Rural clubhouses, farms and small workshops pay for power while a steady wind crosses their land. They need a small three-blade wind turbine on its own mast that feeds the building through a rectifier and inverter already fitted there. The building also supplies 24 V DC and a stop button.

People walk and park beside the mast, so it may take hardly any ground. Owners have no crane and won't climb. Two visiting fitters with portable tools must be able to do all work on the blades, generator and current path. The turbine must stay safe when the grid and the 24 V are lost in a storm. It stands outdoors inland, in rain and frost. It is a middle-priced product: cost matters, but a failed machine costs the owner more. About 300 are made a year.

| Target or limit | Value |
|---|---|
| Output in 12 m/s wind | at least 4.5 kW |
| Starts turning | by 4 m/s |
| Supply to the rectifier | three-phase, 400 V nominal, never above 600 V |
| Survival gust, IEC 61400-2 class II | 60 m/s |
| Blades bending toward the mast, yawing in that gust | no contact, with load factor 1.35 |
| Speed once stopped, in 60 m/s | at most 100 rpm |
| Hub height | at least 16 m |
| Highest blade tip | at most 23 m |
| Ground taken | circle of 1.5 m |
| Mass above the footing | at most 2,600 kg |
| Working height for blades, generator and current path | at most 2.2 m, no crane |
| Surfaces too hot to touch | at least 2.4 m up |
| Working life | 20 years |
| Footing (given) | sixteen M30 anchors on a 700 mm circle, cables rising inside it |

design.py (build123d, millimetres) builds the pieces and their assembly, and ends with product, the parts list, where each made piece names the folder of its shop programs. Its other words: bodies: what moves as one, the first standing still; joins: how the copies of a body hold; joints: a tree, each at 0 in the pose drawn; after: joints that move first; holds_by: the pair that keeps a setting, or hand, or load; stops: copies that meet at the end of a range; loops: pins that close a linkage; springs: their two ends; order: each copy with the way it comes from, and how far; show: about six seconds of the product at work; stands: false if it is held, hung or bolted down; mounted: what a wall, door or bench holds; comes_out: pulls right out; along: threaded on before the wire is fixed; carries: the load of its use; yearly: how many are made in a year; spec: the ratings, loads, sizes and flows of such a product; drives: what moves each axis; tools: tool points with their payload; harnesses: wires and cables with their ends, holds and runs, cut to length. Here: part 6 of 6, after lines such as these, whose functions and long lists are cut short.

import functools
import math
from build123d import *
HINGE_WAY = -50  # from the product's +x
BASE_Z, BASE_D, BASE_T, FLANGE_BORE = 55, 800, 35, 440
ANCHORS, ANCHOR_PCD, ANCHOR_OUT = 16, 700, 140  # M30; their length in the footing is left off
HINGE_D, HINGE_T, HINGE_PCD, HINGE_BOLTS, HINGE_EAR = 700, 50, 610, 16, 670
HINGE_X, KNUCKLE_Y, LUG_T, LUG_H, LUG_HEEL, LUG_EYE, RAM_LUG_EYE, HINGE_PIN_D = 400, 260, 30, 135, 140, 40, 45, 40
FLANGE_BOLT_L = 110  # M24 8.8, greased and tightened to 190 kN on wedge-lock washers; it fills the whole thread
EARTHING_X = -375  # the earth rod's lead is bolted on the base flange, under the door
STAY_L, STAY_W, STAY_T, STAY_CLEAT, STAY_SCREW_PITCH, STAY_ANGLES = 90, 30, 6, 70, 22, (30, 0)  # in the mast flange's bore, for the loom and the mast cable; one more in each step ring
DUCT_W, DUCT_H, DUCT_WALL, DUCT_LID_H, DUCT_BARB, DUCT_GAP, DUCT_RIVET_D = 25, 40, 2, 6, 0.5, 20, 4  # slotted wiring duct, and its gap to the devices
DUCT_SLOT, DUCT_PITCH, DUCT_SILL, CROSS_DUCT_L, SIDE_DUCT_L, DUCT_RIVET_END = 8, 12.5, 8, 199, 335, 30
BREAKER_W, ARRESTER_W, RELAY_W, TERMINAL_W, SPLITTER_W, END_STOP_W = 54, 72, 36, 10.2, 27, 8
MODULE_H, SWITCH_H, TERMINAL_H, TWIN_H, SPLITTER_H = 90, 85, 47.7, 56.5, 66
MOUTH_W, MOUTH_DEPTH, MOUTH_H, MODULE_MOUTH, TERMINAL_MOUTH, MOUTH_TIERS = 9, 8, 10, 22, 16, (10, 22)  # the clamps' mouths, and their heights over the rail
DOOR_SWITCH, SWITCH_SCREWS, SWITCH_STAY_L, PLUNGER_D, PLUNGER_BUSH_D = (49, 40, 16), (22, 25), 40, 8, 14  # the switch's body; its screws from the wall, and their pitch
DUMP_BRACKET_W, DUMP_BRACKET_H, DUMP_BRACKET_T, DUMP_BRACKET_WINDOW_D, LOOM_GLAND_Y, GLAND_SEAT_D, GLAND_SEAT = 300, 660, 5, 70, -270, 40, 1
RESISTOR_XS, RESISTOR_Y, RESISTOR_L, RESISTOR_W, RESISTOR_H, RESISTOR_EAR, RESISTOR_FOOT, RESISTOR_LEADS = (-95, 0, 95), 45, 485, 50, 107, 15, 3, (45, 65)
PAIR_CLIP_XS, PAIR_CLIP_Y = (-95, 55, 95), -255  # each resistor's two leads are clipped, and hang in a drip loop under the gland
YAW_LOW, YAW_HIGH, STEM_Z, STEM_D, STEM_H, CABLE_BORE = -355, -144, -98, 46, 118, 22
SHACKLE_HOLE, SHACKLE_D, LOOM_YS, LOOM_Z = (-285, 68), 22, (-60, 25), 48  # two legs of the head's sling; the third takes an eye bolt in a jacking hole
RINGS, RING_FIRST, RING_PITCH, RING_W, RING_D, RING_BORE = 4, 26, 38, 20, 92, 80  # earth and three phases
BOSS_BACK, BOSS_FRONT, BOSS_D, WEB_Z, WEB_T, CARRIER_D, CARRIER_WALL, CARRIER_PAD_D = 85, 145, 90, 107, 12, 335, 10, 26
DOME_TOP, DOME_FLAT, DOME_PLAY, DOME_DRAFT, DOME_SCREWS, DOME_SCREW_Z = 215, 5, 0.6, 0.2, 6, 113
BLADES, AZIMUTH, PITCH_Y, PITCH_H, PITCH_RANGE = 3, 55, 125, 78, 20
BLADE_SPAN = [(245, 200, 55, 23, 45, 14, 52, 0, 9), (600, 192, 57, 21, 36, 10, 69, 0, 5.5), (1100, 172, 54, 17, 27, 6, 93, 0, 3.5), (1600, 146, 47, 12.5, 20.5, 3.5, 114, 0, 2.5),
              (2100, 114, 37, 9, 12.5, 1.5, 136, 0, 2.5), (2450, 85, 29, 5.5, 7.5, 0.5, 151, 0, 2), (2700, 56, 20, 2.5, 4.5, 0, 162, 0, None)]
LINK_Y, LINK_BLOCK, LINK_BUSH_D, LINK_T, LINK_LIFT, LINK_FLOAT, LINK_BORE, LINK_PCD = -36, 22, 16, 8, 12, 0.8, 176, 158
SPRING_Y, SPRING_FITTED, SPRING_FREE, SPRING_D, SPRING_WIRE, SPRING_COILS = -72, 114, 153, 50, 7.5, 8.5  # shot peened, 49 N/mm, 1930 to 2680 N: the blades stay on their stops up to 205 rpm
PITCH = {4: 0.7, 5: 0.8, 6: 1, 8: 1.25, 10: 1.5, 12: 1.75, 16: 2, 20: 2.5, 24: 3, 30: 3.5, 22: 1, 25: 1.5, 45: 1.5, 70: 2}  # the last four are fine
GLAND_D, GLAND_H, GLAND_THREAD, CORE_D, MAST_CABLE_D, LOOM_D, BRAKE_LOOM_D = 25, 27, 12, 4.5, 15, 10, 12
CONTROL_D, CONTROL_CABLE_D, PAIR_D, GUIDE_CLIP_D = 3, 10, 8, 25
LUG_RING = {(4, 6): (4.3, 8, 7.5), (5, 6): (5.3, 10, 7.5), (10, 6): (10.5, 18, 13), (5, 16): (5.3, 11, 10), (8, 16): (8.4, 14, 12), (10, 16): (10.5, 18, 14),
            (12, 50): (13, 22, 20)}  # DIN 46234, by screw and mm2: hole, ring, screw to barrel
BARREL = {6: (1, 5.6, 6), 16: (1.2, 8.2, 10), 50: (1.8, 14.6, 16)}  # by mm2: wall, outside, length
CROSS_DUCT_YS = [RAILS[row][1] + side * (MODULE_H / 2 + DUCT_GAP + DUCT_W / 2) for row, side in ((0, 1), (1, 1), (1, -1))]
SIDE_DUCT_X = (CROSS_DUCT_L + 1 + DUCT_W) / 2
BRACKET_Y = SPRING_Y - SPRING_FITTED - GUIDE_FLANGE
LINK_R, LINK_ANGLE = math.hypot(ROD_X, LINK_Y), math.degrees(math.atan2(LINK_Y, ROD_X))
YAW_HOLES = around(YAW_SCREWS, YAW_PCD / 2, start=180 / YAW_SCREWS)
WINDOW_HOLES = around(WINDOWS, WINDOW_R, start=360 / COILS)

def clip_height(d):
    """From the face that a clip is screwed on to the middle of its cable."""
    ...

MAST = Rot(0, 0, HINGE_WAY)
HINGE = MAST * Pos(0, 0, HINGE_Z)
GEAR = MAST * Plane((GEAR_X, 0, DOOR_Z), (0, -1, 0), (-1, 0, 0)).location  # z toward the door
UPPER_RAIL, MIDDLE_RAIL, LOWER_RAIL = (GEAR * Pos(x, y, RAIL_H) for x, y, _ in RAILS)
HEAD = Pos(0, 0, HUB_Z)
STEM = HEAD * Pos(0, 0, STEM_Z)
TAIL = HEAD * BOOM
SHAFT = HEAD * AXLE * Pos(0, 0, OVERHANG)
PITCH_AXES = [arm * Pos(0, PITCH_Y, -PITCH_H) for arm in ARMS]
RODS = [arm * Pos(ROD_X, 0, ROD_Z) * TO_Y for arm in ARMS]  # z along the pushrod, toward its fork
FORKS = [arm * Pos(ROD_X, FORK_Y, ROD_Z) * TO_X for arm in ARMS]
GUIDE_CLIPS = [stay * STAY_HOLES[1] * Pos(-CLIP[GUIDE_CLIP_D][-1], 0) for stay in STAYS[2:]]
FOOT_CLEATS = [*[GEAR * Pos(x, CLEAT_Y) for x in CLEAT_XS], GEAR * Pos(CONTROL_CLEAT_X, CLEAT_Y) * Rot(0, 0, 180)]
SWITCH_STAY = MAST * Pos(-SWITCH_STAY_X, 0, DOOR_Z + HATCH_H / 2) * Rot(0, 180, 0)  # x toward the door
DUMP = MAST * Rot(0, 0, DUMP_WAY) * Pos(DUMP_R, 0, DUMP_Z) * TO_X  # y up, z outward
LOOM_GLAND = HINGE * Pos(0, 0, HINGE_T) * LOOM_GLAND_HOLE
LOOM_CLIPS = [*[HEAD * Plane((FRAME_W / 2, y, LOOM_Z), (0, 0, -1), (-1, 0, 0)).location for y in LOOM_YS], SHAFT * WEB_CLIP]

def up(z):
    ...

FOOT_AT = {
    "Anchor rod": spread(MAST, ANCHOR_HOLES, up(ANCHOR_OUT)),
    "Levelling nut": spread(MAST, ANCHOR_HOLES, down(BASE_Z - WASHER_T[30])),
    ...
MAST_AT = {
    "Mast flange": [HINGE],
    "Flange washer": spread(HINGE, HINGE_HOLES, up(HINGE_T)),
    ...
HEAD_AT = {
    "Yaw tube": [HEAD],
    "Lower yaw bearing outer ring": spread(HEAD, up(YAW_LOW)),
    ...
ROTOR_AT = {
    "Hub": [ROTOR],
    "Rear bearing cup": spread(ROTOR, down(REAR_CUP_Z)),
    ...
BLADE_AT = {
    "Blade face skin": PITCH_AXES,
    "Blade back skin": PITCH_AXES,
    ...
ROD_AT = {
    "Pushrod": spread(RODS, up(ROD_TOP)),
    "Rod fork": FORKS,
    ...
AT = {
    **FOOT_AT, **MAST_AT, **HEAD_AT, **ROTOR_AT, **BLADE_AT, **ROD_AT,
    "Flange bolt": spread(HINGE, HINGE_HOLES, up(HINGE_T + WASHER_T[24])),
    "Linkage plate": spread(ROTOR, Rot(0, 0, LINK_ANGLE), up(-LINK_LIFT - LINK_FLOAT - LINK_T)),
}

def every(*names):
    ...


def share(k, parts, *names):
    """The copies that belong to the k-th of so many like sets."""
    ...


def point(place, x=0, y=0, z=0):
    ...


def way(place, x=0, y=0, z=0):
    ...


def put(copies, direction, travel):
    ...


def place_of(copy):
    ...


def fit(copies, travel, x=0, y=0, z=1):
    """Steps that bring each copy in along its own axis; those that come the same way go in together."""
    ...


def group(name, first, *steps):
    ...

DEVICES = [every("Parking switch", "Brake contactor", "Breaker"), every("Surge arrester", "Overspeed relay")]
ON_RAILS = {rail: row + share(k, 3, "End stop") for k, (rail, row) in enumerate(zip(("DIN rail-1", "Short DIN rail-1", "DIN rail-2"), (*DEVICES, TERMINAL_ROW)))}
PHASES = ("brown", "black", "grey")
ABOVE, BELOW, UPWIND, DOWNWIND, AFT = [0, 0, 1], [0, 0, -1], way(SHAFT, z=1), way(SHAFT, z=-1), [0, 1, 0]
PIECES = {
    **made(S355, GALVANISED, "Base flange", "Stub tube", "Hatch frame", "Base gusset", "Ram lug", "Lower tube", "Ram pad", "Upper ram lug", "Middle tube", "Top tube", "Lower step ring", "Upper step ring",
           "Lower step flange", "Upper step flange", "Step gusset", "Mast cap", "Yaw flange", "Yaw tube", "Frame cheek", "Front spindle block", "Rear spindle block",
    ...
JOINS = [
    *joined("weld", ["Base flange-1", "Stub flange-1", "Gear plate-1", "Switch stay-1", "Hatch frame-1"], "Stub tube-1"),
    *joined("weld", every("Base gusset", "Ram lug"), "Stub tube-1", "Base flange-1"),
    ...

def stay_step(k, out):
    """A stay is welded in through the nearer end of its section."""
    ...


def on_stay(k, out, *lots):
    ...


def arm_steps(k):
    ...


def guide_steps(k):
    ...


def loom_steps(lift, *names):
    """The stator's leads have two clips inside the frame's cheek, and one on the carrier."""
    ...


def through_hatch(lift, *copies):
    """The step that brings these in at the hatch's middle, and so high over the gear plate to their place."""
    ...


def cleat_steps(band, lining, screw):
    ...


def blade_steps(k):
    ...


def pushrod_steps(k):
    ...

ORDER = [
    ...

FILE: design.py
    group("lower mast", "Mast flange-1", put(["Lower tube-1"], ABOVE, 100), *fit(["Ram pad-1"], 200, x=-1, z=0), *fit(every("Mast gusset", "Mast lug", "Upper ram lug"), 200, x=1, z=0),
          put(["Lower step ring-1"], ABOVE, 50), *fit(["Resistor bracket-1"], 100), stay_step(0, -150), stay_step(1, -150), stay_step(2, 150),
          *arm_steps(0), *arm_steps(1), *guide_steps(0),
          *fit(every("Loom gland", "Brake resistor"), 100), *fit(every("Resistor lock washer"), 120), *fit(every("Resistor screw"), 120),
          *fit(every("Resistor clip", "Resistor clip lining"), 120), *on_stay(0, -150, every("Loom stay cleat", "Loom stay cleat lining"), ["Stay screw-1"]), *fit(every("Thread-locked clip screw"), 120),
          *fit(["Resistor cage-1"], 200), *fit(every("Resistor cage washer"), 20), *fit(every("Resistor cage screw"), 20)),
    group("middle mast", "Lower step flange-1", put(["Middle tube-1"], ABOVE, 100), *fit(share(0, 2, "Step gusset"), 100, x=1, z=0),
          put(["Upper step ring-1"], ABOVE, 50), stay_step(3, 150), *guide_steps(1)),
    group("top mast", "Upper step flange-1", put(["Top tube-1"], ABOVE, 100), *fit(share(1, 2, "Step gusset"), 100, x=1, z=0),
          put(["Mast cap-1"], ABOVE, 50)),
    group("yaw post", "Yaw flange-1", put(["Yaw shaft-1"], ABOVE, 50), *fit(every("Cable gland", "Cable grip"), 20)),
    group("tail", "Tail boom-1", *fit(["Boom flange-1"], 30, z=-1), *fit(every("Boom lug"), 30, y=-1, z=0), put(every("Fin channel"), AFT, 400), *fit(every("Boom cap"), 20),
          *fit(["Boom bung-1"], 400, z=-1), put(["Tail fin-1"], AFT, 700), *fit(every("Fin washer"), 50), *fit(every("Fin bolt"), 40), *fit(every("Fin nut"), 40)),

    # The slip rings and the frame on its yaw bearings
    group("slip rings", "Earth ring-1", put(every("Earth ring stud", "Ring stud"), ABOVE, 150), *[put([copy], ABOVE, 150) for copy in every("Slip ring", "Slip ring body")],
          *fit(share(0, 2, "Ring stud nut"), 20)),
    group("brush gear", "Brush board-1", *fit(every("Brush holder"), 40, z=-1)),
    # The generator
    group("hub", "Hub plate-1", *fit(every("Dowel"), 30), put(["Hub-1"], UPWIND, 100), *fit(every("Hub screw", "Grease nipple", "Grease plug"), 40), put(["Magnet cage-1"], UPWIND, 100), *fit(share(0, 2, "Cage screw"), 20),
          put(["Front bearing cup-1", "Front bearing cone-1"], UPWIND, 60), put(["Bearing spacer-1"], DOWNWIND, 130), put(["Rear bearing cup-1", "Rear bearing cone-1"], DOWNWIND, 60),
          put(["Rear seal-1"], DOWNWIND, 30), put(["Front seal-1"], UPWIND, 30), put(share(0, 2, "Magnet"), UPWIND, 50), {"put": ["Magnet potting-1"], "in_place": "poured"},
          put(every("Disc spacer"), UPWIND, 30), *fit(share(0, 2, "Spacer screw"), 40),
          *[put([copy], DOWNWIND, 80) for copy in every("Linkage washer", "Linkage plate", "Linkage bearing")], *fit(every("Linkage screw washer"), 80), *fit(every("Linkage screw"), 80)),
    group("stator", "Coil-1", put(every("Coil")[1:], UPWIND, 40), put(every("Coil link", "Star link", "Phase tail"), UPWIND, 40), put(["Star bar-1"], DOWNWIND, 40), *fit(every("Stator post"), 15, x=-1, z=0),
          put(every("Stator sleeve"), UPWIND, 40), put(["Stator casting-1"], DOWNWIND, 40), *fit(every("Post lug"), 20), *fit(every("Post spring washer"), 20), *fit(every("Post screw"), 20),
          put(["Stator carrier-1"], UPWIND, 50), *fit(every("Stator washer"), 20), *fit(every("Stator screw"), 50),
          *fit(["Rotor lock-1"], 40), *fit(every("Lock screw", "Lock foot screw"), 50)),
    group("spindle", "Spindle-1", *fit(share(1, 2, "Spindle key"), 15), *fit(every("Lead bush"), 20)),
    group("front disc", "Front magnet disc-1", *fit(every("Lock plug"), 20), put(["Magnet cage-2"], DOWNWIND, 20), *fit(share(1, 2, "Cage screw"), 20), put(share(1, 2, "Magnet"), DOWNWIND, 50), {"put": ["Magnet potting-2"], "in_place": "poured"}),
    group("head", "Yaw tube-1", put(["Frame cheek-1"], [1, 0, 0], 50), put(every("Front spindle block", "Rear spindle block", "Tail plate"), [-1, 0, 0], 50), put(["Frame cheek-2"], [-1, 0, 0], 50), *fit(every("Cover boss"), 20), *fit(every("Tail plate lug"), 30, y=-1, z=0),
          put(every("Lower yaw bearing outer ring", "Lower yaw bearing inner ring"), BELOW, 50), put(["@yaw post"], BELOW, 450),
          put(every("Upper yaw bearing outer ring", "Upper yaw bearing inner ring"), ABOVE, 260), put(["Yaw lock nut-1"], ABOVE, 240),
          *fit(["Bonding lug-1"], 20), *fit(["Bonding spring washer-1"], 20), *fit(["Bonding screw-1"], 20), put(["@slip rings"], ABOVE, 220), *fit(every("Ring set screw"), 30),
          {"put": ["@brush gear"], "path": [[0, 10, 0], [0, 0, 220]]}, put(every("Board shim"), ABOVE, 150), *fit(every("Board screw"), 30),
          *[put(share(k, RINGS, "Brush carbon", "Brush spring", "Brush plate"), AFT, 30) for k in range(RINGS)], *fit(every("Brush cap"), 15), *[step for name in ("Earth brush lug", "Brush spring washer", "Brush screw") for step in fit([f"{name}-1"], 12)],
          put(["@spindle"], UPWIND, 250), *fit(["Spindle lock nut-2"], 25),
          put(["@hub"], UPWIND, 260), put(["Seal sleeve-1"], UPWIND, 120), *fit(share(0, 2, "Spindle key"), 15), put(["@stator"], UPWIND, 150), *fit(["Spindle lock nut-1"], 25),
          *fit(every("Brush lug"), 12), *loom_steps(5, "Loom clip", "Loom clip lining"), *loom_steps(24, "Loom screw"), *fit(every("Brush spring washer")[1:], 12), *fit(every("Brush screw")[1:], 12),
          put(["@front disc"], UPWIND, 150), *fit(share(1, 2, "Spacer screw"), 40), *[step for k in range(BLADES) for step in pushrod_steps(k)]),
    # On the site. The mast is built lying on trestles, raised by the ram and then bolted; here it is built upright
    {"put": every("Anchor rod")}, put(every("Levelling nut"), ABOVE, 150), put(every("Levelling washer"), ABOVE, 150), put(["@stub"], ABOVE, 150),
    *[put([copy], ABOVE, 320) for copy in every("Anchor washer", "Anchor nut", "Anchor lock nut")],
    *[put([copy], ABOVE, 60) for copy in every("Earthing lug", "Earthing spring washer", "Earthing bolt")],
    *cleat_steps("Cable cleat-2", "Cleat lining-2", "Cleat screw-3"), *cleat_steps("Control cleat-1", "Control cleat lining-1", "Thread-locked cleat screw-1"),
    put(["@lower mast"], ABOVE, 250), put(every("Hinge shim"), way(MAST, x=1), 80), *fit(every("Hinge pin"), 130), *fit(every("Hinge pin washer"), 50), *fit(every("Hinge pin nut"), 50),
    *cleat_steps("Loom cleat-1", "Loom cleat lining-1", "Cleat screw-1"),
    put(["@middle mast"], ABOVE, 150), *[put(share(0, 2, name), ABOVE, 200) for name in ("Step washer", "Step bolt")],
    put(["@top mast"], ABOVE, 150), *[put(share(1, 2, name), ABOVE, 200) for name in ("Step washer", "Step bolt")],
    *cleat_steps("Cable cleat-1", "Cleat lining-1", "Cleat screw-2"),  # the mast cable is landed and the parking switch shut before the generator is connected
    put(["@head"], ABOVE, 200), *[{"put": [screw], "path": [[0, 0, 55], way(hole, x=150)]} for screw, hole in zip(every("Yaw screw"), YAW_HOLES)],
    *fit(every("Ring lug"), 60), *fit(every("Ring spring washer"), 60), *fit(share(1, 2, "Ring stud nut"), 60),
    # The mast cable's cleat on its arm is shut through the open hinge, before the mast is raised; here it goes in by the hatch
    *[{"put": copies, "path": [way(MAST, y=-40), way(MAST, x=-345), way(MAST, z=-400), way(MAST, x=-150)]} for copies in (every("Stay cleat", "Stay cleat lining"), ["Stay screw-2"])],
    put(["@tail"], way(TAIL, z=1), 50), *fit(every("Tail hinge bolt"), 60),
    *[{"put": [nut], "path": [way(place_of(nut), z=20), way(TAIL, y=-100)]} for nut in every("Tail hinge nut")],
    *[{"put": share(k, 2, name), "path": [way(TAIL, z=45), [150 * side, 0, 0]]} for name in ("Boom washer", "Boom bolt") for k, side in enumerate((-1, 1))],
    *[step for k in range(BLADES) for step in blade_steps(k)],
    *[{"put": [copy], "in_place": "wound"} for copy in every("Spindle tape", "Boom tape")], group("left cover", "Left nacelle cover-1", put(["Seam tape-1"], [1, 0, 0], 20)),
    {"put": ["Right nacelle cover-1"], "path": [[150, 0, 0], [100, 200, 0]]}, {"put": ["@left cover"], "path": [[-75, 0, 0], [-100, 200, 200]]}, *fit(every("Nacelle washer"), 60), *fit(every("Nacelle screw"), 60),
    put(["Nose dome-1"], UPWIND, 100), *fit(every("Dome washer"), 20), *fit(every("Dome screw"), 20),
    put(["Hub cover-1"], UPWIND, 280), *fit(every("Hub cover washer"), 20), *fit(every("Hub cover screw"), 20),
    *[put([copy], ABOVE, 320) for copy in every("Flange washer", "Flange bolt")],
    *[through_hatch(80, lid) for lid in every("Side duct lid", "Cross duct lid")],  # once every circuit has been traced and tested
    *fit(["Door gasket-1"], 60, x=-1, z=0), *fit(every("Door stop"), 25), *fit(["Service door-1"], 60, x=-1, z=0), *fit(every("Door screw"), 25),
]


# ======== Wiring
# Supply: the generator, three phases in star, 400 V, 7.2 A, 40 Hz at 200 rpm; unloaded at 230 rpm it gives 495 V, and shorted 90 A at most. 24 V DC, fused at 2 A, comes from the building.
# U, V, W: six coils in series, stator post, lead through the spindle, brush, slip ring, mast cable, distribution block X1; from there one wire each to parking switch S1, surge arrester F1,
# brake contactor K1 and breaker Q1, and from U and V to the overspeed relay K2. L1, L2, L3: breaker, terminals X3, buried power cable. No clamp takes more than one wire.
# Brake, independent of the pitch: 24 V holds the contactor open. The stop button, a lost grid, 242 rpm at the relay, an open breaker or the door switch S2 lets it close,
# which lays the phases over BU, BV, BW and terminals X2 on three resistors in delta: 24 A and 800 N m at 200 rpm, 28 A at 230, dying away in some 3 s. After that the rotor idles:
# 0.4 kW at 35 rpm in 40 m/s, and 2.3 kW and 9.8 A, half the resistors' rating, at 85 rpm in 60 m/s.
# Parking: taking the door off brakes the rotor before a hand can reach the switch. With its comb the switch lies straight across the generator, so once it is shut and locked it shorts the phases
# whatever the contactor, the breaker and the 24 V do; the rotor then turns at about 1 rpm in 15 m/s, and is lashed when the mast is down.
# Earth: frame, 16 mm2, lowest brush, earth ring, yaw shaft, mast, base flange, 50 mm2 to the footing's earth rod. The mast cable's fourth core earths the lowered mast and the resistors' cases on it;
# the earth terminal and the arrester go to the earth stud.
# Rectifier, 24 V supply, stop button and inverter hang in the building
RATED_AMPS, IDLING_AMPS, RESISTOR_AMPS, COIL_AMPS, RELAY_AMPS = 7.2, 9.8, 5.7, 0.3, 0.1
NETS, OUTGOING = ("U", "V", "W"), ("L1", "L2", "L3")
WIRE_DS, WIRE_BEND_DS, FERRULE_SUNK, WIRE_STUB = {1.5: 3, 2.5: 3.7, 4: 4.2, 6: 4.8, 16: 7.3}, 2.8, 5, 5  # H07V-K 450/750 V by mm2; its bends in diameters; how far it runs straight from its clamp
LANE, JACKET_OVER = 5, 20  # between neighbours in a duct; how far a jacket stands over its cleat


def spot(place, at, along, **more):
    return {"at": point(place, *at), "along": way(place, *along), **more}


def clipped(lining, d, **more):
    return spot(place_of(lining), (0, 0, clip_height(d)), (0, 1, 0), by=lining, **more)


def glanded(gland, **more):
    return spot(place_of(gland), (0, 0, 10), (0, 0, 1), by=gland, **more)


def over_cleat(k, d, **more):
    """Where a cable's jacket or sleeve ends, above its cleat on the gear plate."""
    return {"at": point(up(JACKET_OVER) * FOOT_CLEATS[k], z=clip_height(d)), "along": ABOVE, **more}


def lugged(lug, on, d, mm2=6, **more):
    """A wire's end, crimped in the barrel of a ring lug."""
    _, barrel, length = BARREL[mm2]
    return {"on": on, "drawn": lug, "by": f"ring M{d}", "at": point(place_of(lug), LUG_RING[d, mm2][2] + length, 0, barrel / 2 + 0.1), "out": way(place_of(lug), x=1), **more}


def ferruled(device, x, y, z):
    """A wire's end in the screw clamp whose mouth lies at x, y, z of its device."""
    side = math.copysign(1, y)
    return {"on": device, "by": "ferrule", "at": point(place_of(device), x, y - side * FERRULE_SUNK, z), "out": way(place_of(device), y=side)}


def clamp_row(tag, device, width, y, *marks):
    """The clamps along a device's upper or lower face, from the left; None is an unused one."""
    return {f"{tag}:{mark}": ferruled(device, (k + 0.5) * width / len(marks) - width / 2, y, MODULE_MOUTH) for k, mark in enumerate(marks) if mark}


def branch_clamps(tag, terminal, width=TERMINAL_W, height=TWIN_H, columns=1):
    """A terminal's single clamp, 0, and those at its other end, from 1 along the lower tier."""
    mouths = [((k + 0.5) * width / columns - width / 2, height / 2, z) for z in MOUTH_TIERS for k in range(columns)]
    return {f"{tag}:{k}": ferruled(terminal, *mouth) for k, mouth in enumerate([(0, -height / 2, TERMINAL_MOUTH), *mouths])}


CLAMPS = {
    **clamp_row("S1", "Parking switch-1", BREAKER_W, -SWITCH_H / 2, 2, 4, 6),
    **clamp_row("K1", "Brake contactor-1", BREAKER_W, SWITCH_H / 2, 1, 3, 5, "A1"), **clamp_row("K1", "Brake contactor-1", BREAKER_W, -SWITCH_H / 2, 2, 4, 6, "A2"),
    **clamp_row("Q1", "Breaker-1", BREAKER_W, MODULE_H / 2, 13, 1, 3, 5), **clamp_row("Q1", "Breaker-1", BREAKER_W, -MODULE_H / 2, 14, 2, 4, 6),
    **clamp_row("K2", "Overspeed relay-1", RELAY_W, MODULE_H / 2, "A1", "A2", 11, 14), **clamp_row("K2", "Overspeed relay-1", RELAY_W, -MODULE_H / 2, "U", None, None, "V"),
    **clamp_row("F1", "Surge arrester-1", ARRESTER_W, MODULE_H / 2, None, None, None, "PE"), **clamp_row("F1", "Surge arrester-1", ARRESTER_W, -MODULE_H / 2, *NETS, None),
    **branch_clamps("XPE", "Earth terminal-1"), **branch_clamps("X4P", "Control terminal-1"), **branch_clamps("X4M", "Control terminal-2"),
    "stud 1": lugged("Arrester lug-1", "Earth stud-1", 10, 16), "stud 2": lugged("Earth lug-1", "Earth stud-1", 10),
}
for number, net in enumerate(NETS, 1):
    CLAMPS |= branch_clamps(f"X1{net}", f"Distribution block-{number}", SPLITTER_W, SPLITTER_H, 3) | branch_clamps(f"X2{net}", f"Resistor terminal-{number}")
    CLAMPS |= {f"X3L{number}:{k}": ferruled(f"Rail terminal-{number}", 0, side * TERMINAL_H / 2, TERMINAL_MOUTH) for k, side in enumerate((1, -1))}


def landed(cleat, clamps):
    """A cable's ends are ferruled and landed on the site, through the hatch, once its cleat is on."""
    return {clamp: CLAMPS[clamp] | {"after": cleat, "fitted_in_place": True} for clamp in clamps}


def mouth_of(clamp):
    """Where a wire leaves its clamp on the gear plate, whether upward (1) or downward (-1), and which cross duct it meets."""
    end = CLAMPS[clamp]
    mouth, side = (GEAR.inverse() * Pos(*end["at"])).position, round(end["out"][2])
    mouth += Vector(0, 0 if "drawn" in end else side * FERRULE_SUNK)
    return mouth, side, min((y for y in CROSS_DUCT_YS if side * (y - mouth.Y) > 0), key=lambda y: side * y)


def into_duct(clamp, d, onward, lane_y, level):
    """A wire's way from its clamp to its lane: through the next slot to the left (onward -1) or right (1), or the nearest one (0)."""
    mouth, side, duct_y = mouth_of(clamp)
    play, corner = max(0, (DUCT_SLOT - d) / 2 - 1), mouth + Vector(0, side * WIRE_STUB)
    slot = DUCT_PITCH * (math.floor((mouth.X + onward * (DUCT_PITCH / 2 - play - 1)) / DUCT_PITCH) + 0.5)
    through = slot - onward * play if onward else min(max(mouth.X, slot - play), slot + play)  # clear of the finger that it bends round
    slant = (through - mouth.X) / (duct_y - side * (DUCT_W - DUCT_WALL) / 2 - corner.Y)
    return [mouth, corner, Vector(mouth.X + slant * (lane_y - corner.Y), lane_y, level)]


def ducted(start, end, mm2, side, lane, level):
    """A wire's run through the ducts, round the left (side -1) or right one (1), or within one cross duct (0). Its lane counts outward, its level from the plate."""
    (a, _, a_y), (b, _, b_y), d = mouth_of(start), mouth_of(end), WIRE_DS[mm2]
    onward = side or (math.copysign(1, b.X - a.X) if abs(b.X - a.X) > DUCT_PITCH else 0)
    ys = (a_y - lane * LANE, b_y + lane * LANE) if side else 2 * (a_y + lane * LANE,)
    corners = [Vector(side * (SIDE_DUCT_X + lane * LANE), y, level) for y in ys if side]
    first, last = into_duct(start, d, onward, ys[0], level), into_duct(end, d, side or -onward, ys[1], level)
    inside = [first[-1], *corners, last[-1]] if (first[-1] - last[-1]).length > DUCT_PITCH else [(first[-1] + last[-1]) / 2]
    path = [*first[:-1], *inside, *last[-2::-1]]
    legs = [q - p for p, q in zip(path, path[1:])]
    turns = [math.radians(p.get_angle(q)) for p, q in zip(legs, legs[1:])]
    length = sum(leg.length for leg in legs) - WIRE_BEND_DS * d * sum(2 * math.tan(turn / 2) - turn for turn in turns)
    run = {"via": [start, math.ceil(length), *[point(GEAR, *p) for p in path[1:-1]], end], "dressed": True}
    return run | {"in": every("Side duct")[side > 0]} if abs(a_y - b_y) > length / 2 else run


def cores(nets, amps=RATED_AMPS):
    return [*[(net, colour, amps) for net, colour in zip(nets, PHASES)], ("PE", "green-yellow", 0)]


def buried(name, kind, mm2, d, cleat, lining, gland, length, tails, wires):
    """A cable from the building: up the footing's duct, through its gland and cleat, to its terminals. tails: each core's clamp and length."""
    return {"name": name, "after": lining,
            "ends": {"building": {"by": "open", "at": point(place_of(gland), z=-BASE_Z), "out": ABOVE}, "jacket": over_cleat(cleat, d, by="strip"), **landed(lining, tails)},
            "holds": {"gland": glanded(gland), "cleat": clipped(lining, d)},
            "runs": [["building", BASE_Z + 10, "gland", length, "cleat", JACKET_OVER, "jacket"], *[["jacket", tail, clamp] for clamp, tail in tails.items()]],
            "cables": [{"kind": kind, "d": d, "from": "building", "to": "jacket", "cores": [[net, net, net, colour, amps] for net, colour, amps in wires]}],
            "wires": [[net, f"jacket.{net}", f"{clamp}.1", f"{mm2} mm2 flex {colour}", amps] for clamp, (net, colour, amps) in zip(tails, wires)]}


# The 24 V wires share the ducts with the phases, and so have their insulation.
# net, from, to, mm2, colour, amps, and the wire's side duct, lane and level
PANEL_WIRES = [
    *[wire for k, (net, out, colour) in enumerate(zip(NETS, OUTGOING, PHASES)) for wire in (
        (net, f"X1{net}:1", f"S1:{2 * k + 2}", 4, colour, RATED_AMPS, -1, 1 - k, 21),
        (net, f"X1{net}:2", f"K1:{2 * k + 2}", 4, colour, IDLING_AMPS, -1, 1 - k, 16),
        (net, f"X1{net}:3", f"Q1:{2 * k + 2}", 4, colour, RATED_AMPS, 1, k - 1, 21),
        (net, f"X1{net}:{6 - k}", f"F1:{net}", 6, colour, 0, 0, 0, 29),
        (f"B{net}", f"X2{net}:0", f"K1:{2 * k + 1}", 4, colour, IDLING_AMPS, -1, 1 - k, 26),
        (out, f"X3{out}:0", f"Q1:{2 * k + 1}", 4, colour, RATED_AMPS, 1, k - 1, 26))],
    ("U", "X1U:5", "K2:U", 2.5, "brown", 0, 0, 0, 31),
    ("V", "X1V:4", "K2:V", 2.5, "black", 0, 0, 0, 34),
    ("+24V", "X4P:1", "K2:A1", 1.5, "red", RELAY_AMPS, 1, -1, 11),
    ("0V", "X4M:1", "K2:A2", 1.5, "blue", RELAY_AMPS, 1, 0, 11),
    ("+24V", "X4P:2", "K2:11", 1.5, "red", COIL_AMPS, 1, -1, 31),
    ("SPEED_OK", "K2:14", "Q1:14", 1.5, "red", COIL_AMPS, 0, 0, 34),
    ("0V", "X4M:2", "K1:A2", 1.5, "blue", COIL_AMPS, 1, 0, 31),
    ("PE", "F1:PE", "stud 1", 16, "green-yellow", 0, 0, 1.3, 28),
    ("PE", "XPE:0", "stud 2", 6, "green-yellow", 0, 0, 0, 15),
]
PANEL = {"name": "Gear plate", "after": "Earth lug-1",
         "ends": {clamp: CLAMPS[clamp] for wire in PANEL_WIRES for clamp in wire[1:3]},
         "runs": [ducted(start, end, mm2, *duct) for _, start, end, mm2, _, _, *duct in PANEL_WIRES],
         "wires": [[net, f"{start}.1", f"{end}.1", f"{mm2} mm2 flex {colour}", amps] for net, start, end, mm2, colour, amps, *_ in PANEL_WIRES]}

DOOR_LEADS = {"name": "Door switch leads", "after": "Door switch screw-2",
              "ends": {"S2": {"on": "Door switch-1", "by": "lead", "at": point(SWITCH_STAY, -STAY_T - DOOR_SWITCH[0], 0, DOOR_SWITCH[2] / 2), "out": way(SWITCH_STAY, x=-1), "row": way(SWITCH_STAY, y=1), "pitch": 2 * CONTROL_D},
                       "Q1:13": CLAMPS["Q1:13"], "K1:A1": CLAMPS["K1:A1"]},
              "holds": {"fork": spot(UPPER_RAIL, (BREAKER_W / 2, MODULE_H / 2 + 13, 48), (0, 0, -1))},
              "runs": [{"via": ["S2", 80, "fork"], "cover": "sleeve"}, ["fork", 37, "Q1:13"], ["fork", 39, "K1:A1"]],
              "wires": [["BREAKER_OK", "S2.1", "Q1:13.1", "0.75 mm2 flex red", COIL_AMPS], ["RUN", "S2.2", "K1:A1.1", "0.75 mm2 flex red", COIL_AMPS]]}

# Silicone leads in a glass-silk sleeve. They are on their posts before the carrier covers these; the brushes' lugs are crimped once the leads are through the spindle.
STATOR_LEADS = {"name": "Stator leads", "after": "Loom clip-3",
                "ends": {**{f"post {net}": lugged(f"Post lug-{n}", f"Stator post-{n}", 4, after=f"Post lug-{n}") for n, net in enumerate(NETS, 1)},
                         **{f"brush {net}": lugged(f"Brush lug-{n}", f"Brush cap-{n + 1}", 5, fitted_in_place=True) for n, net in enumerate(NETS, 1)}},
                "holds": {"window": spot(SHAFT * WINDOW_HOLES[0], (-3, 0, WEB_Z - 1), (0, -0.5, 1)), "carrier": clipped("Loom clip lining-3", LOOM_D),
                          "fore": clipped("Loom clip lining-1", LOOM_D), "aft": clipped("Loom clip lining-2", LOOM_D), "fork": spot(LOOM_CLIPS[1], (0, -50, clip_height(LOOM_D) + 3), (0, -1, 0))},
                "runs": [*[[f"post {net}", length, "window"] for net, length in zip(NETS, (50, 42, 50))],
                         {"via": ["window", 66, "carrier", 905, point(SHAFT, 50, -60, DOME_TOP - 50), point(SHAFT, 15, -25, DOME_TOP - 20), *[point(bush) for bush in AT["Lead bush"]], "fore",
                                  LOOM_YS[1] - LOOM_YS[0], "aft", 51, "fork"], "cover": "sleeve"},
                         *[["fork", length, f"brush {net}"] for net, length in zip(NETS, (118, 80, 56))]],
                "wires": [[net, f"post {net}.1", f"brush {net}.1", f"4 mm2 silicone {colour}", RATED_AMPS] for net, colour in zip(NETS, PHASES)]}

FRAME_BOND = {"name": "Frame bond", "after": "Earth brush lug-1",
              "ends": {"frame": lugged("Bonding lug-1", "Tail plate-1", 8, 16), "brush": lugged("Earth brush lug-1", "Brush cap-1", 5, 16)},
              "runs": [["frame", 130, "brush"]],
              "wires": [["PE", "frame.1", "brush.1", "16 mm2 flex green-yellow"]]}

# A cord draws the cable through the lying mast and its two loose guide clips. With the head on the hoist 0.3 m off the cap, its end is pushed through stocking, gland and yaw shaft and gripped;
# its lugs are crimped once the head is seated. It hangs from the stocking, 6 kg; the loop in the stub pays out 0.45 m as the mast is lowered, and sheds the drips.
MAST_TAILS = {"X1U:0": 72, "X1V:0": 64, "X1W:0": 72, "XPE:1": 88}
MAST_CABLE = {"name": "Mast cable", "after": "Cleat lining-1",
              "ends": {**{f"ring {net}": lugged(lug, stud, 5, after=lug, fitted_in_place=True) for net, lug, stud in zip(("PE", *NETS), every("Ring lug"), every("Earth ring stud", "Ring stud"))},
                       "top": spot(STEM, (0, 0, STEM_H + 10), (0, 0, -1), by="strip", body="mast"), "foot": over_cleat(1, MAST_CABLE_D, by="strip"), **landed("Cleat lining-1", MAST_TAILS)},
              "holds": {"gland": glanded("Cable gland-1", after="@head"), "arm": clipped("Stay cleat lining-1", MAST_CABLE_D, after="Stay cleat-1"), "cleat": clipped("Cleat lining-1", MAST_CABLE_D)},
              "runs": [*[[f"ring {net}", 50, "top"] for net, *_ in cores(NETS)],
                       ["top", 448, "gland", 16410, *[point(clip, z=clip_height(GUIDE_CLIP_D)) for clip in GUIDE_CLIPS[::-1]], "arm",
                        1690, point(MAST, 160, -15, 300), point(MAST, 45, 0, 115), point(MAST, -72, 15, 300), "cleat", JACKET_OVER, "foot"],
                       *[["foot", tail, clamp] for clamp, tail in MAST_TAILS.items()]],
              "cables": [{"kind": "4x4 rubber cable H07RN-F", "d": MAST_CABLE_D, "from": "top", "to": "foot", "cores": [[net, net, net, colour, amps] for net, colour, amps in cores(NETS)]}],
              "wires": [[net, *ends, f"4 mm2 flex {colour}", amps] for clamp, (net, colour, amps) in zip(MAST_TAILS, cores(NETS)) for ends in ((f"ring {net}.1", f"top.{net}"), (f"foot.{net}", f"{clamp}.1"))]}

# The resistors' own leads run unbroken to the terminals, which close the delta, so no joint lies in the hot, wet cage. Inside the mast they share a sleeve, and a loop like the mast cable's.
DELTA = [(f"R{k + 1}.{n}", NETS[(k + n - 1) % 3], n) for k in range(3) for n in (1, 2)]  # lead, phase, clamp
RESISTOR_LOOM = {"name": "Resistor loom", "after": "Loom stay cleat-1",
                 "ends": {**{f"R{n}": {"on": resistor, "by": "lead", "at": point(place, 0, RESISTOR_EAR - RESISTOR_L / 2, sum(RESISTOR_LEADS) / 2), "out": BELOW, "row": way(place, z=1), "pitch": RESISTOR_LEADS[1] - RESISTOR_LEADS[0]}
                             for n, resistor, place in zip((1, 2, 3), every("Brake resistor"), AT["Brake resistor"])},
                          **landed("Loom cleat lining-1", [f"X2{net}:{n}" for _, net, n in DELTA])},
                 "holds": {**{f"clip {n}": clipped(lining, PAIR_D) for n, lining in enumerate(every("Resistor clip lining"), 1)}, "drip": spot(DUMP, (0, LOOM_GLAND_Y - 22, 22), (0, 1, -0.3)),
                           "gland": glanded("Loom gland-1"), "arm": clipped("Loom stay cleat lining-1", BRAKE_LOOM_D), "cleat": clipped("Loom cleat lining-1", BRAKE_LOOM_D, after="Loom cleat-1"), "fork": over_cleat(0, BRAKE_LOOM_D)},
                 "runs": [*[[f"R{n}", drop, f"clip {n}", loop, point(DUMP, x / 2, LOOM_GLAND_Y - 50, 16), "drip"] for n, x, drop, loop in zip((1, 2, 3), PAIR_CLIP_XS, (95, 115, 95), (148, 120, 148))], ["drip", 68, "gland"],
                          {"via": ["gland", 1600, point(LOOM_GLAND, 0, -150, -110), "arm", 1690, point(MAST, 150, 62, 300), point(MAST, 40, 68, 115), point(MAST, -72, 72, 300), "cleat", JACKET_OVER, "fork"], "cover": "grey sleeve"},
                          *[["fork", 64 + 4 * n, f"X2{net}:{n}"] for _, net, n in DELTA]],
                 "wires": [[f"B{net}", lead, f"X2{net}:{n}.1", "2.5 mm2 silicone white", RESISTOR_AMPS] for lead, net, n in DELTA]}

ROD_LEAD = {"name": "Earth rod lead", "after": "Earthing lug-1",
            "ends": {"flange": lugged("Earthing lug-1", "Base flange-1", 12, 50), "rod": {"by": "open", "at": point(MAST, EARTHING_X - 100), "out": ABOVE}},
            "runs": [["flange", 135, "rod"]],
            "wires": [["PE", "flange.1", "rod.1", "50 mm2 green-yellow"]]}

HARNESSES = [
    STATOR_LEADS, FRAME_BOND, MAST_CABLE, RESISTOR_LOOM, PANEL, DOOR_LEADS, ROD_LEAD,
    buried("Power cable", "4x4 rubber cable H07RN-F", 4, MAST_CABLE_D, 2, "Cleat lining-2", "Power gland-1", 467, {"X3L1:1": 72, "X3L2:1": 74, "X3L3:1": 78, "XPE:2": 86}, cores(OUTGOING)),
    buried("Control cable", "2x1.5 rubber cable H07RN-F", 1.5, CONTROL_CABLE_D, 3, "Control cleat lining-1", "Control gland-1", 467, {"X4P:0": 70, "X4M:0": 68},
           [(net, colour, COIL_AMPS + RELAY_AMPS) for net, colour in (("+24V", "brown"), ("0V", "blue"))]),
]

BOLTS_OUT = {f"flange bolt {k + 1}": math.ceil(FLANGE_BOLT_L / PITCH[24]) * 360 for k in range(HINGE_BOLTS)}
STANDING = {"tilt": 0, "yaw": 0, "rotor": 0}
NUMBERS = range(1, BLADES + 1)
# Yawing at 2.8 rad/s and 240 rpm adds a gyroscopic 3 kN m at the hub. It bends a tip 213 mm toward the mast and the storm's thrust 172: 520 of the 560 mm with a factor of 1.35.
THRUST, PARKED_THRUST, BRAKE_TORQUE = 4000, 3000, 800  # N on the running and the standing rotor in 60 m/s, and N m

product = {
    "name": "5 kW wind turbine on a hinged mast",
    "yearly": 300,
    "pieces": PIECES,

    "bodies": {
        "foot": every(*FOOT_AT),
        **{name: [copy] for name, copy in zip(BOLTS_OUT, every("Flange bolt"))},
        "mast": every(*MAST_AT),
        "head": every(*HEAD_AT),
        "rotor": every(*ROTOR_AT),
        **{f"blade {n}": share(n - 1, BLADES, *BLADE_AT) for n in NUMBERS},
        **{f"pushrod {n}": share(n - 1, BLADES, *ROD_AT) for n in NUMBERS},
        "linkage": ["Linkage plate-1"],
    },
    "joins": JOINS,
    "joints": [
        *[{"name": name, "type": "screw", "on": "foot", "moves": name, "at": point(bolt, z=-1.5 * HINGE_T), "axis": ABOVE, "pitch": PITCH[24], "range": [0, out], "comes_out": True} for (name, out), bolt in zip(BOLTS_OUT.items(), AT["Flange bolt"])],
        # Upright, the flange bolts hold the mast. Once they are out, the service crew's ram and trestle do, which aren't drawn
        {"name": "tilt", "type": "hinge", "on": "foot", "moves": "mast", "at": point(HINGE, HINGE_X), "axis": way(MAST, y=1), "range": [0, 90], "after": {**BOLTS_OUT, "yaw": 90 + HINGE_WAY}},
        {"name": "yaw", "type": "hinge", "on": "mast", "moves": "head", "at": point(HEAD, z=YAW_HIGH), "axis": ABOVE, "holds_by": "load"},
        {"name": "rotor", "type": "hinge", "on": "head", "moves": "rotor", "at": point(SHAFT), "axis": DOWNWIND},
        *[{"name": f"pitch {n}", "type": "hinge", "on": "rotor", "moves": f"blade {n}", "at": point(axis), "axis": way(axis, x=1), "range": [0, PITCH_RANGE], "after": STANDING} for n, axis in zip(NUMBERS, PITCH_AXES)],
        *[{"name": f"fork {n}", "type": "hinge", "on": f"blade {n}", "moves": f"pushrod {n}", "at": point(fork), "axis": way(fork, z=1), "range": [-PITCH_RANGE, 0], "after": STANDING} for n, fork in zip(NUMBERS, FORKS)],
        {"name": "linkage", "type": "turn-slide", "on": "rotor", "moves": "linkage", "at": point(AT["Linkage plate"][0]), "axis": UPWIND},  # it floats in its bearing's end play
    ],
    "stops": [
        {"joint": "tilt", "at": 0, "between": ["Mast flange-1", "Stub flange-1"]},
        *[{"joint": f"pitch {n}", "at": 0, "between": [f"Stop sleeve-{n}", f"Spring bracket-{n}"]} for n in NUMBERS],
        *[{"joint": f"pitch {n}", "at": PITCH_RANGE, "between": [f"Spring nut-{n}", f"Spring guide-{n}"]} for n in NUMBERS],
    ],
    "loops": [
        *[{"between": [f"pushrod {n}", "rotor"], "type": "slot", "at": point(rod, z=BRACKET_Y + 15), "axis": way(rod, x=1), "along": way(rod, z=1)} for n, rod in zip(NUMBERS, RODS)],
        *[{"between": ["linkage", f"pushrod {n}"], "type": "slot", "at": point(bush, z=LINK_T / 2 + 1), "axis": UPWIND, "along": way(bush * Rot(0, 0, LINK_ANGLE), x=1)} for n, bush in zip(NUMBERS, AT["Link bush"])],
    ],
    "springs": [{"copy": f"Pitch spring-{n}", "from": ["rotor", point(rod, z=SPRING_Y - SPRING_FITTED)], "to": [f"pushrod {n}", point(rod, z=SPRING_Y)]} for n, rod in zip(NUMBERS, RODS)],
    # No motor: the wind turns the rotor, and the generator, without gearing, loads it (rated) and brakes it through the resistors (peak)
    "drives": [{"joint": "rotor", "by": ["Stator casting-1", "Hub plate-1"], "rated": 260, "peak": BRAKE_TORQUE, "speed": 1200, "brake": False}],
    "tools": [{"on": "Blade face skin-1", "at": point(PITCH_AXES[0], BLADE_SPAN[-1][0], 0, -BLADE_SPAN[-1][6]), "payload_kg": 0}],  # a blade's tip: it carries only the wind
    "harnesses": HARNESSES,
    "order": ORDER,
    "show": [
        {"move": {**STANDING, "yaw": 40, "rotor": 240}, "seconds": 1.5},
        {"move": {**STANDING, "rotor": 720}, "seconds": 1.5, "steady": True},
        {"move": {**STANDING, "rotor": 1440, "pitch 1": PITCH_RANGE}, "seconds": 2, "steady": True},
        {"move": {**STANDING, "rotor": 1800, "pitch 1": 0}, "seconds": 1.5, "steady": True},
    ],
    "carries": [{"on": ["Hub-1"], "newtons": THRUST, "way": DOWNWIND}],
    "stands": False,
    "mounted": every("Anchor rod"),
    "spec": {
        "grams": 2_100_000,  # estimated: 0.32 t of head and rotor, 1.78 t of mast, without the footing
        "volts": 400, "amps": 7.2, "hz": 40, "watts": 5000, "watts_lost": 440, "ka": 0.09, "cooling": "air", "ip": 23,  # a labyrinth shuts the generator's upwind face; generator and nacelle breathe and drain below and behind
        "swap": {"pull": ABOVE, "grip": "Stub flange-1", "release": "anchor nuts", "live": False, "tools": True},  # the mast is lowered and unpinned first, and the stub lifted by eye bolts
        "mates": [["Base flange-1", f"PCD {ANCHOR_PCD}"], *[[rail, "DIN rail"] for rail in ON_RAILS], *[[device, "DIN foot"] for device in DEVICES[0] + DEVICES[1]],
                  ["Earth stud-1", "stud M10"], ["Earth lug-1", "lug M10"], ["Earthing lug-1", "lug M12"], ["Cable gland-1", "gland M25"], ["Floor plate-1", "gland hole M25"]],
        "loads": [{"joint": "rotor", "newton_metres": BRAKE_TORQUE},
                  {"on": "Blade face skin-1", "newtons": PARKED_THRUST / BLADES, "way": DOWNWIND, "at": point(PITCH_AXES[0], BLADE_SPAN[3][0], 0, BLADE_SPAN[3][3] - BLADE_SPAN[3][6])},
                  {"on": "Tail fin-1", "newtons": 1100, "way": [1, 0, 0]}],  # 60 m/s, 30 degrees from the side
        "work": [{"drive": "pitch 1", "by": "fluid", "out": "pitch 2", "travel": PITCH_RANGE}],  # centrifugal force, more than the wind, pitches the blades, and the linkage keeps them in step
    },
}
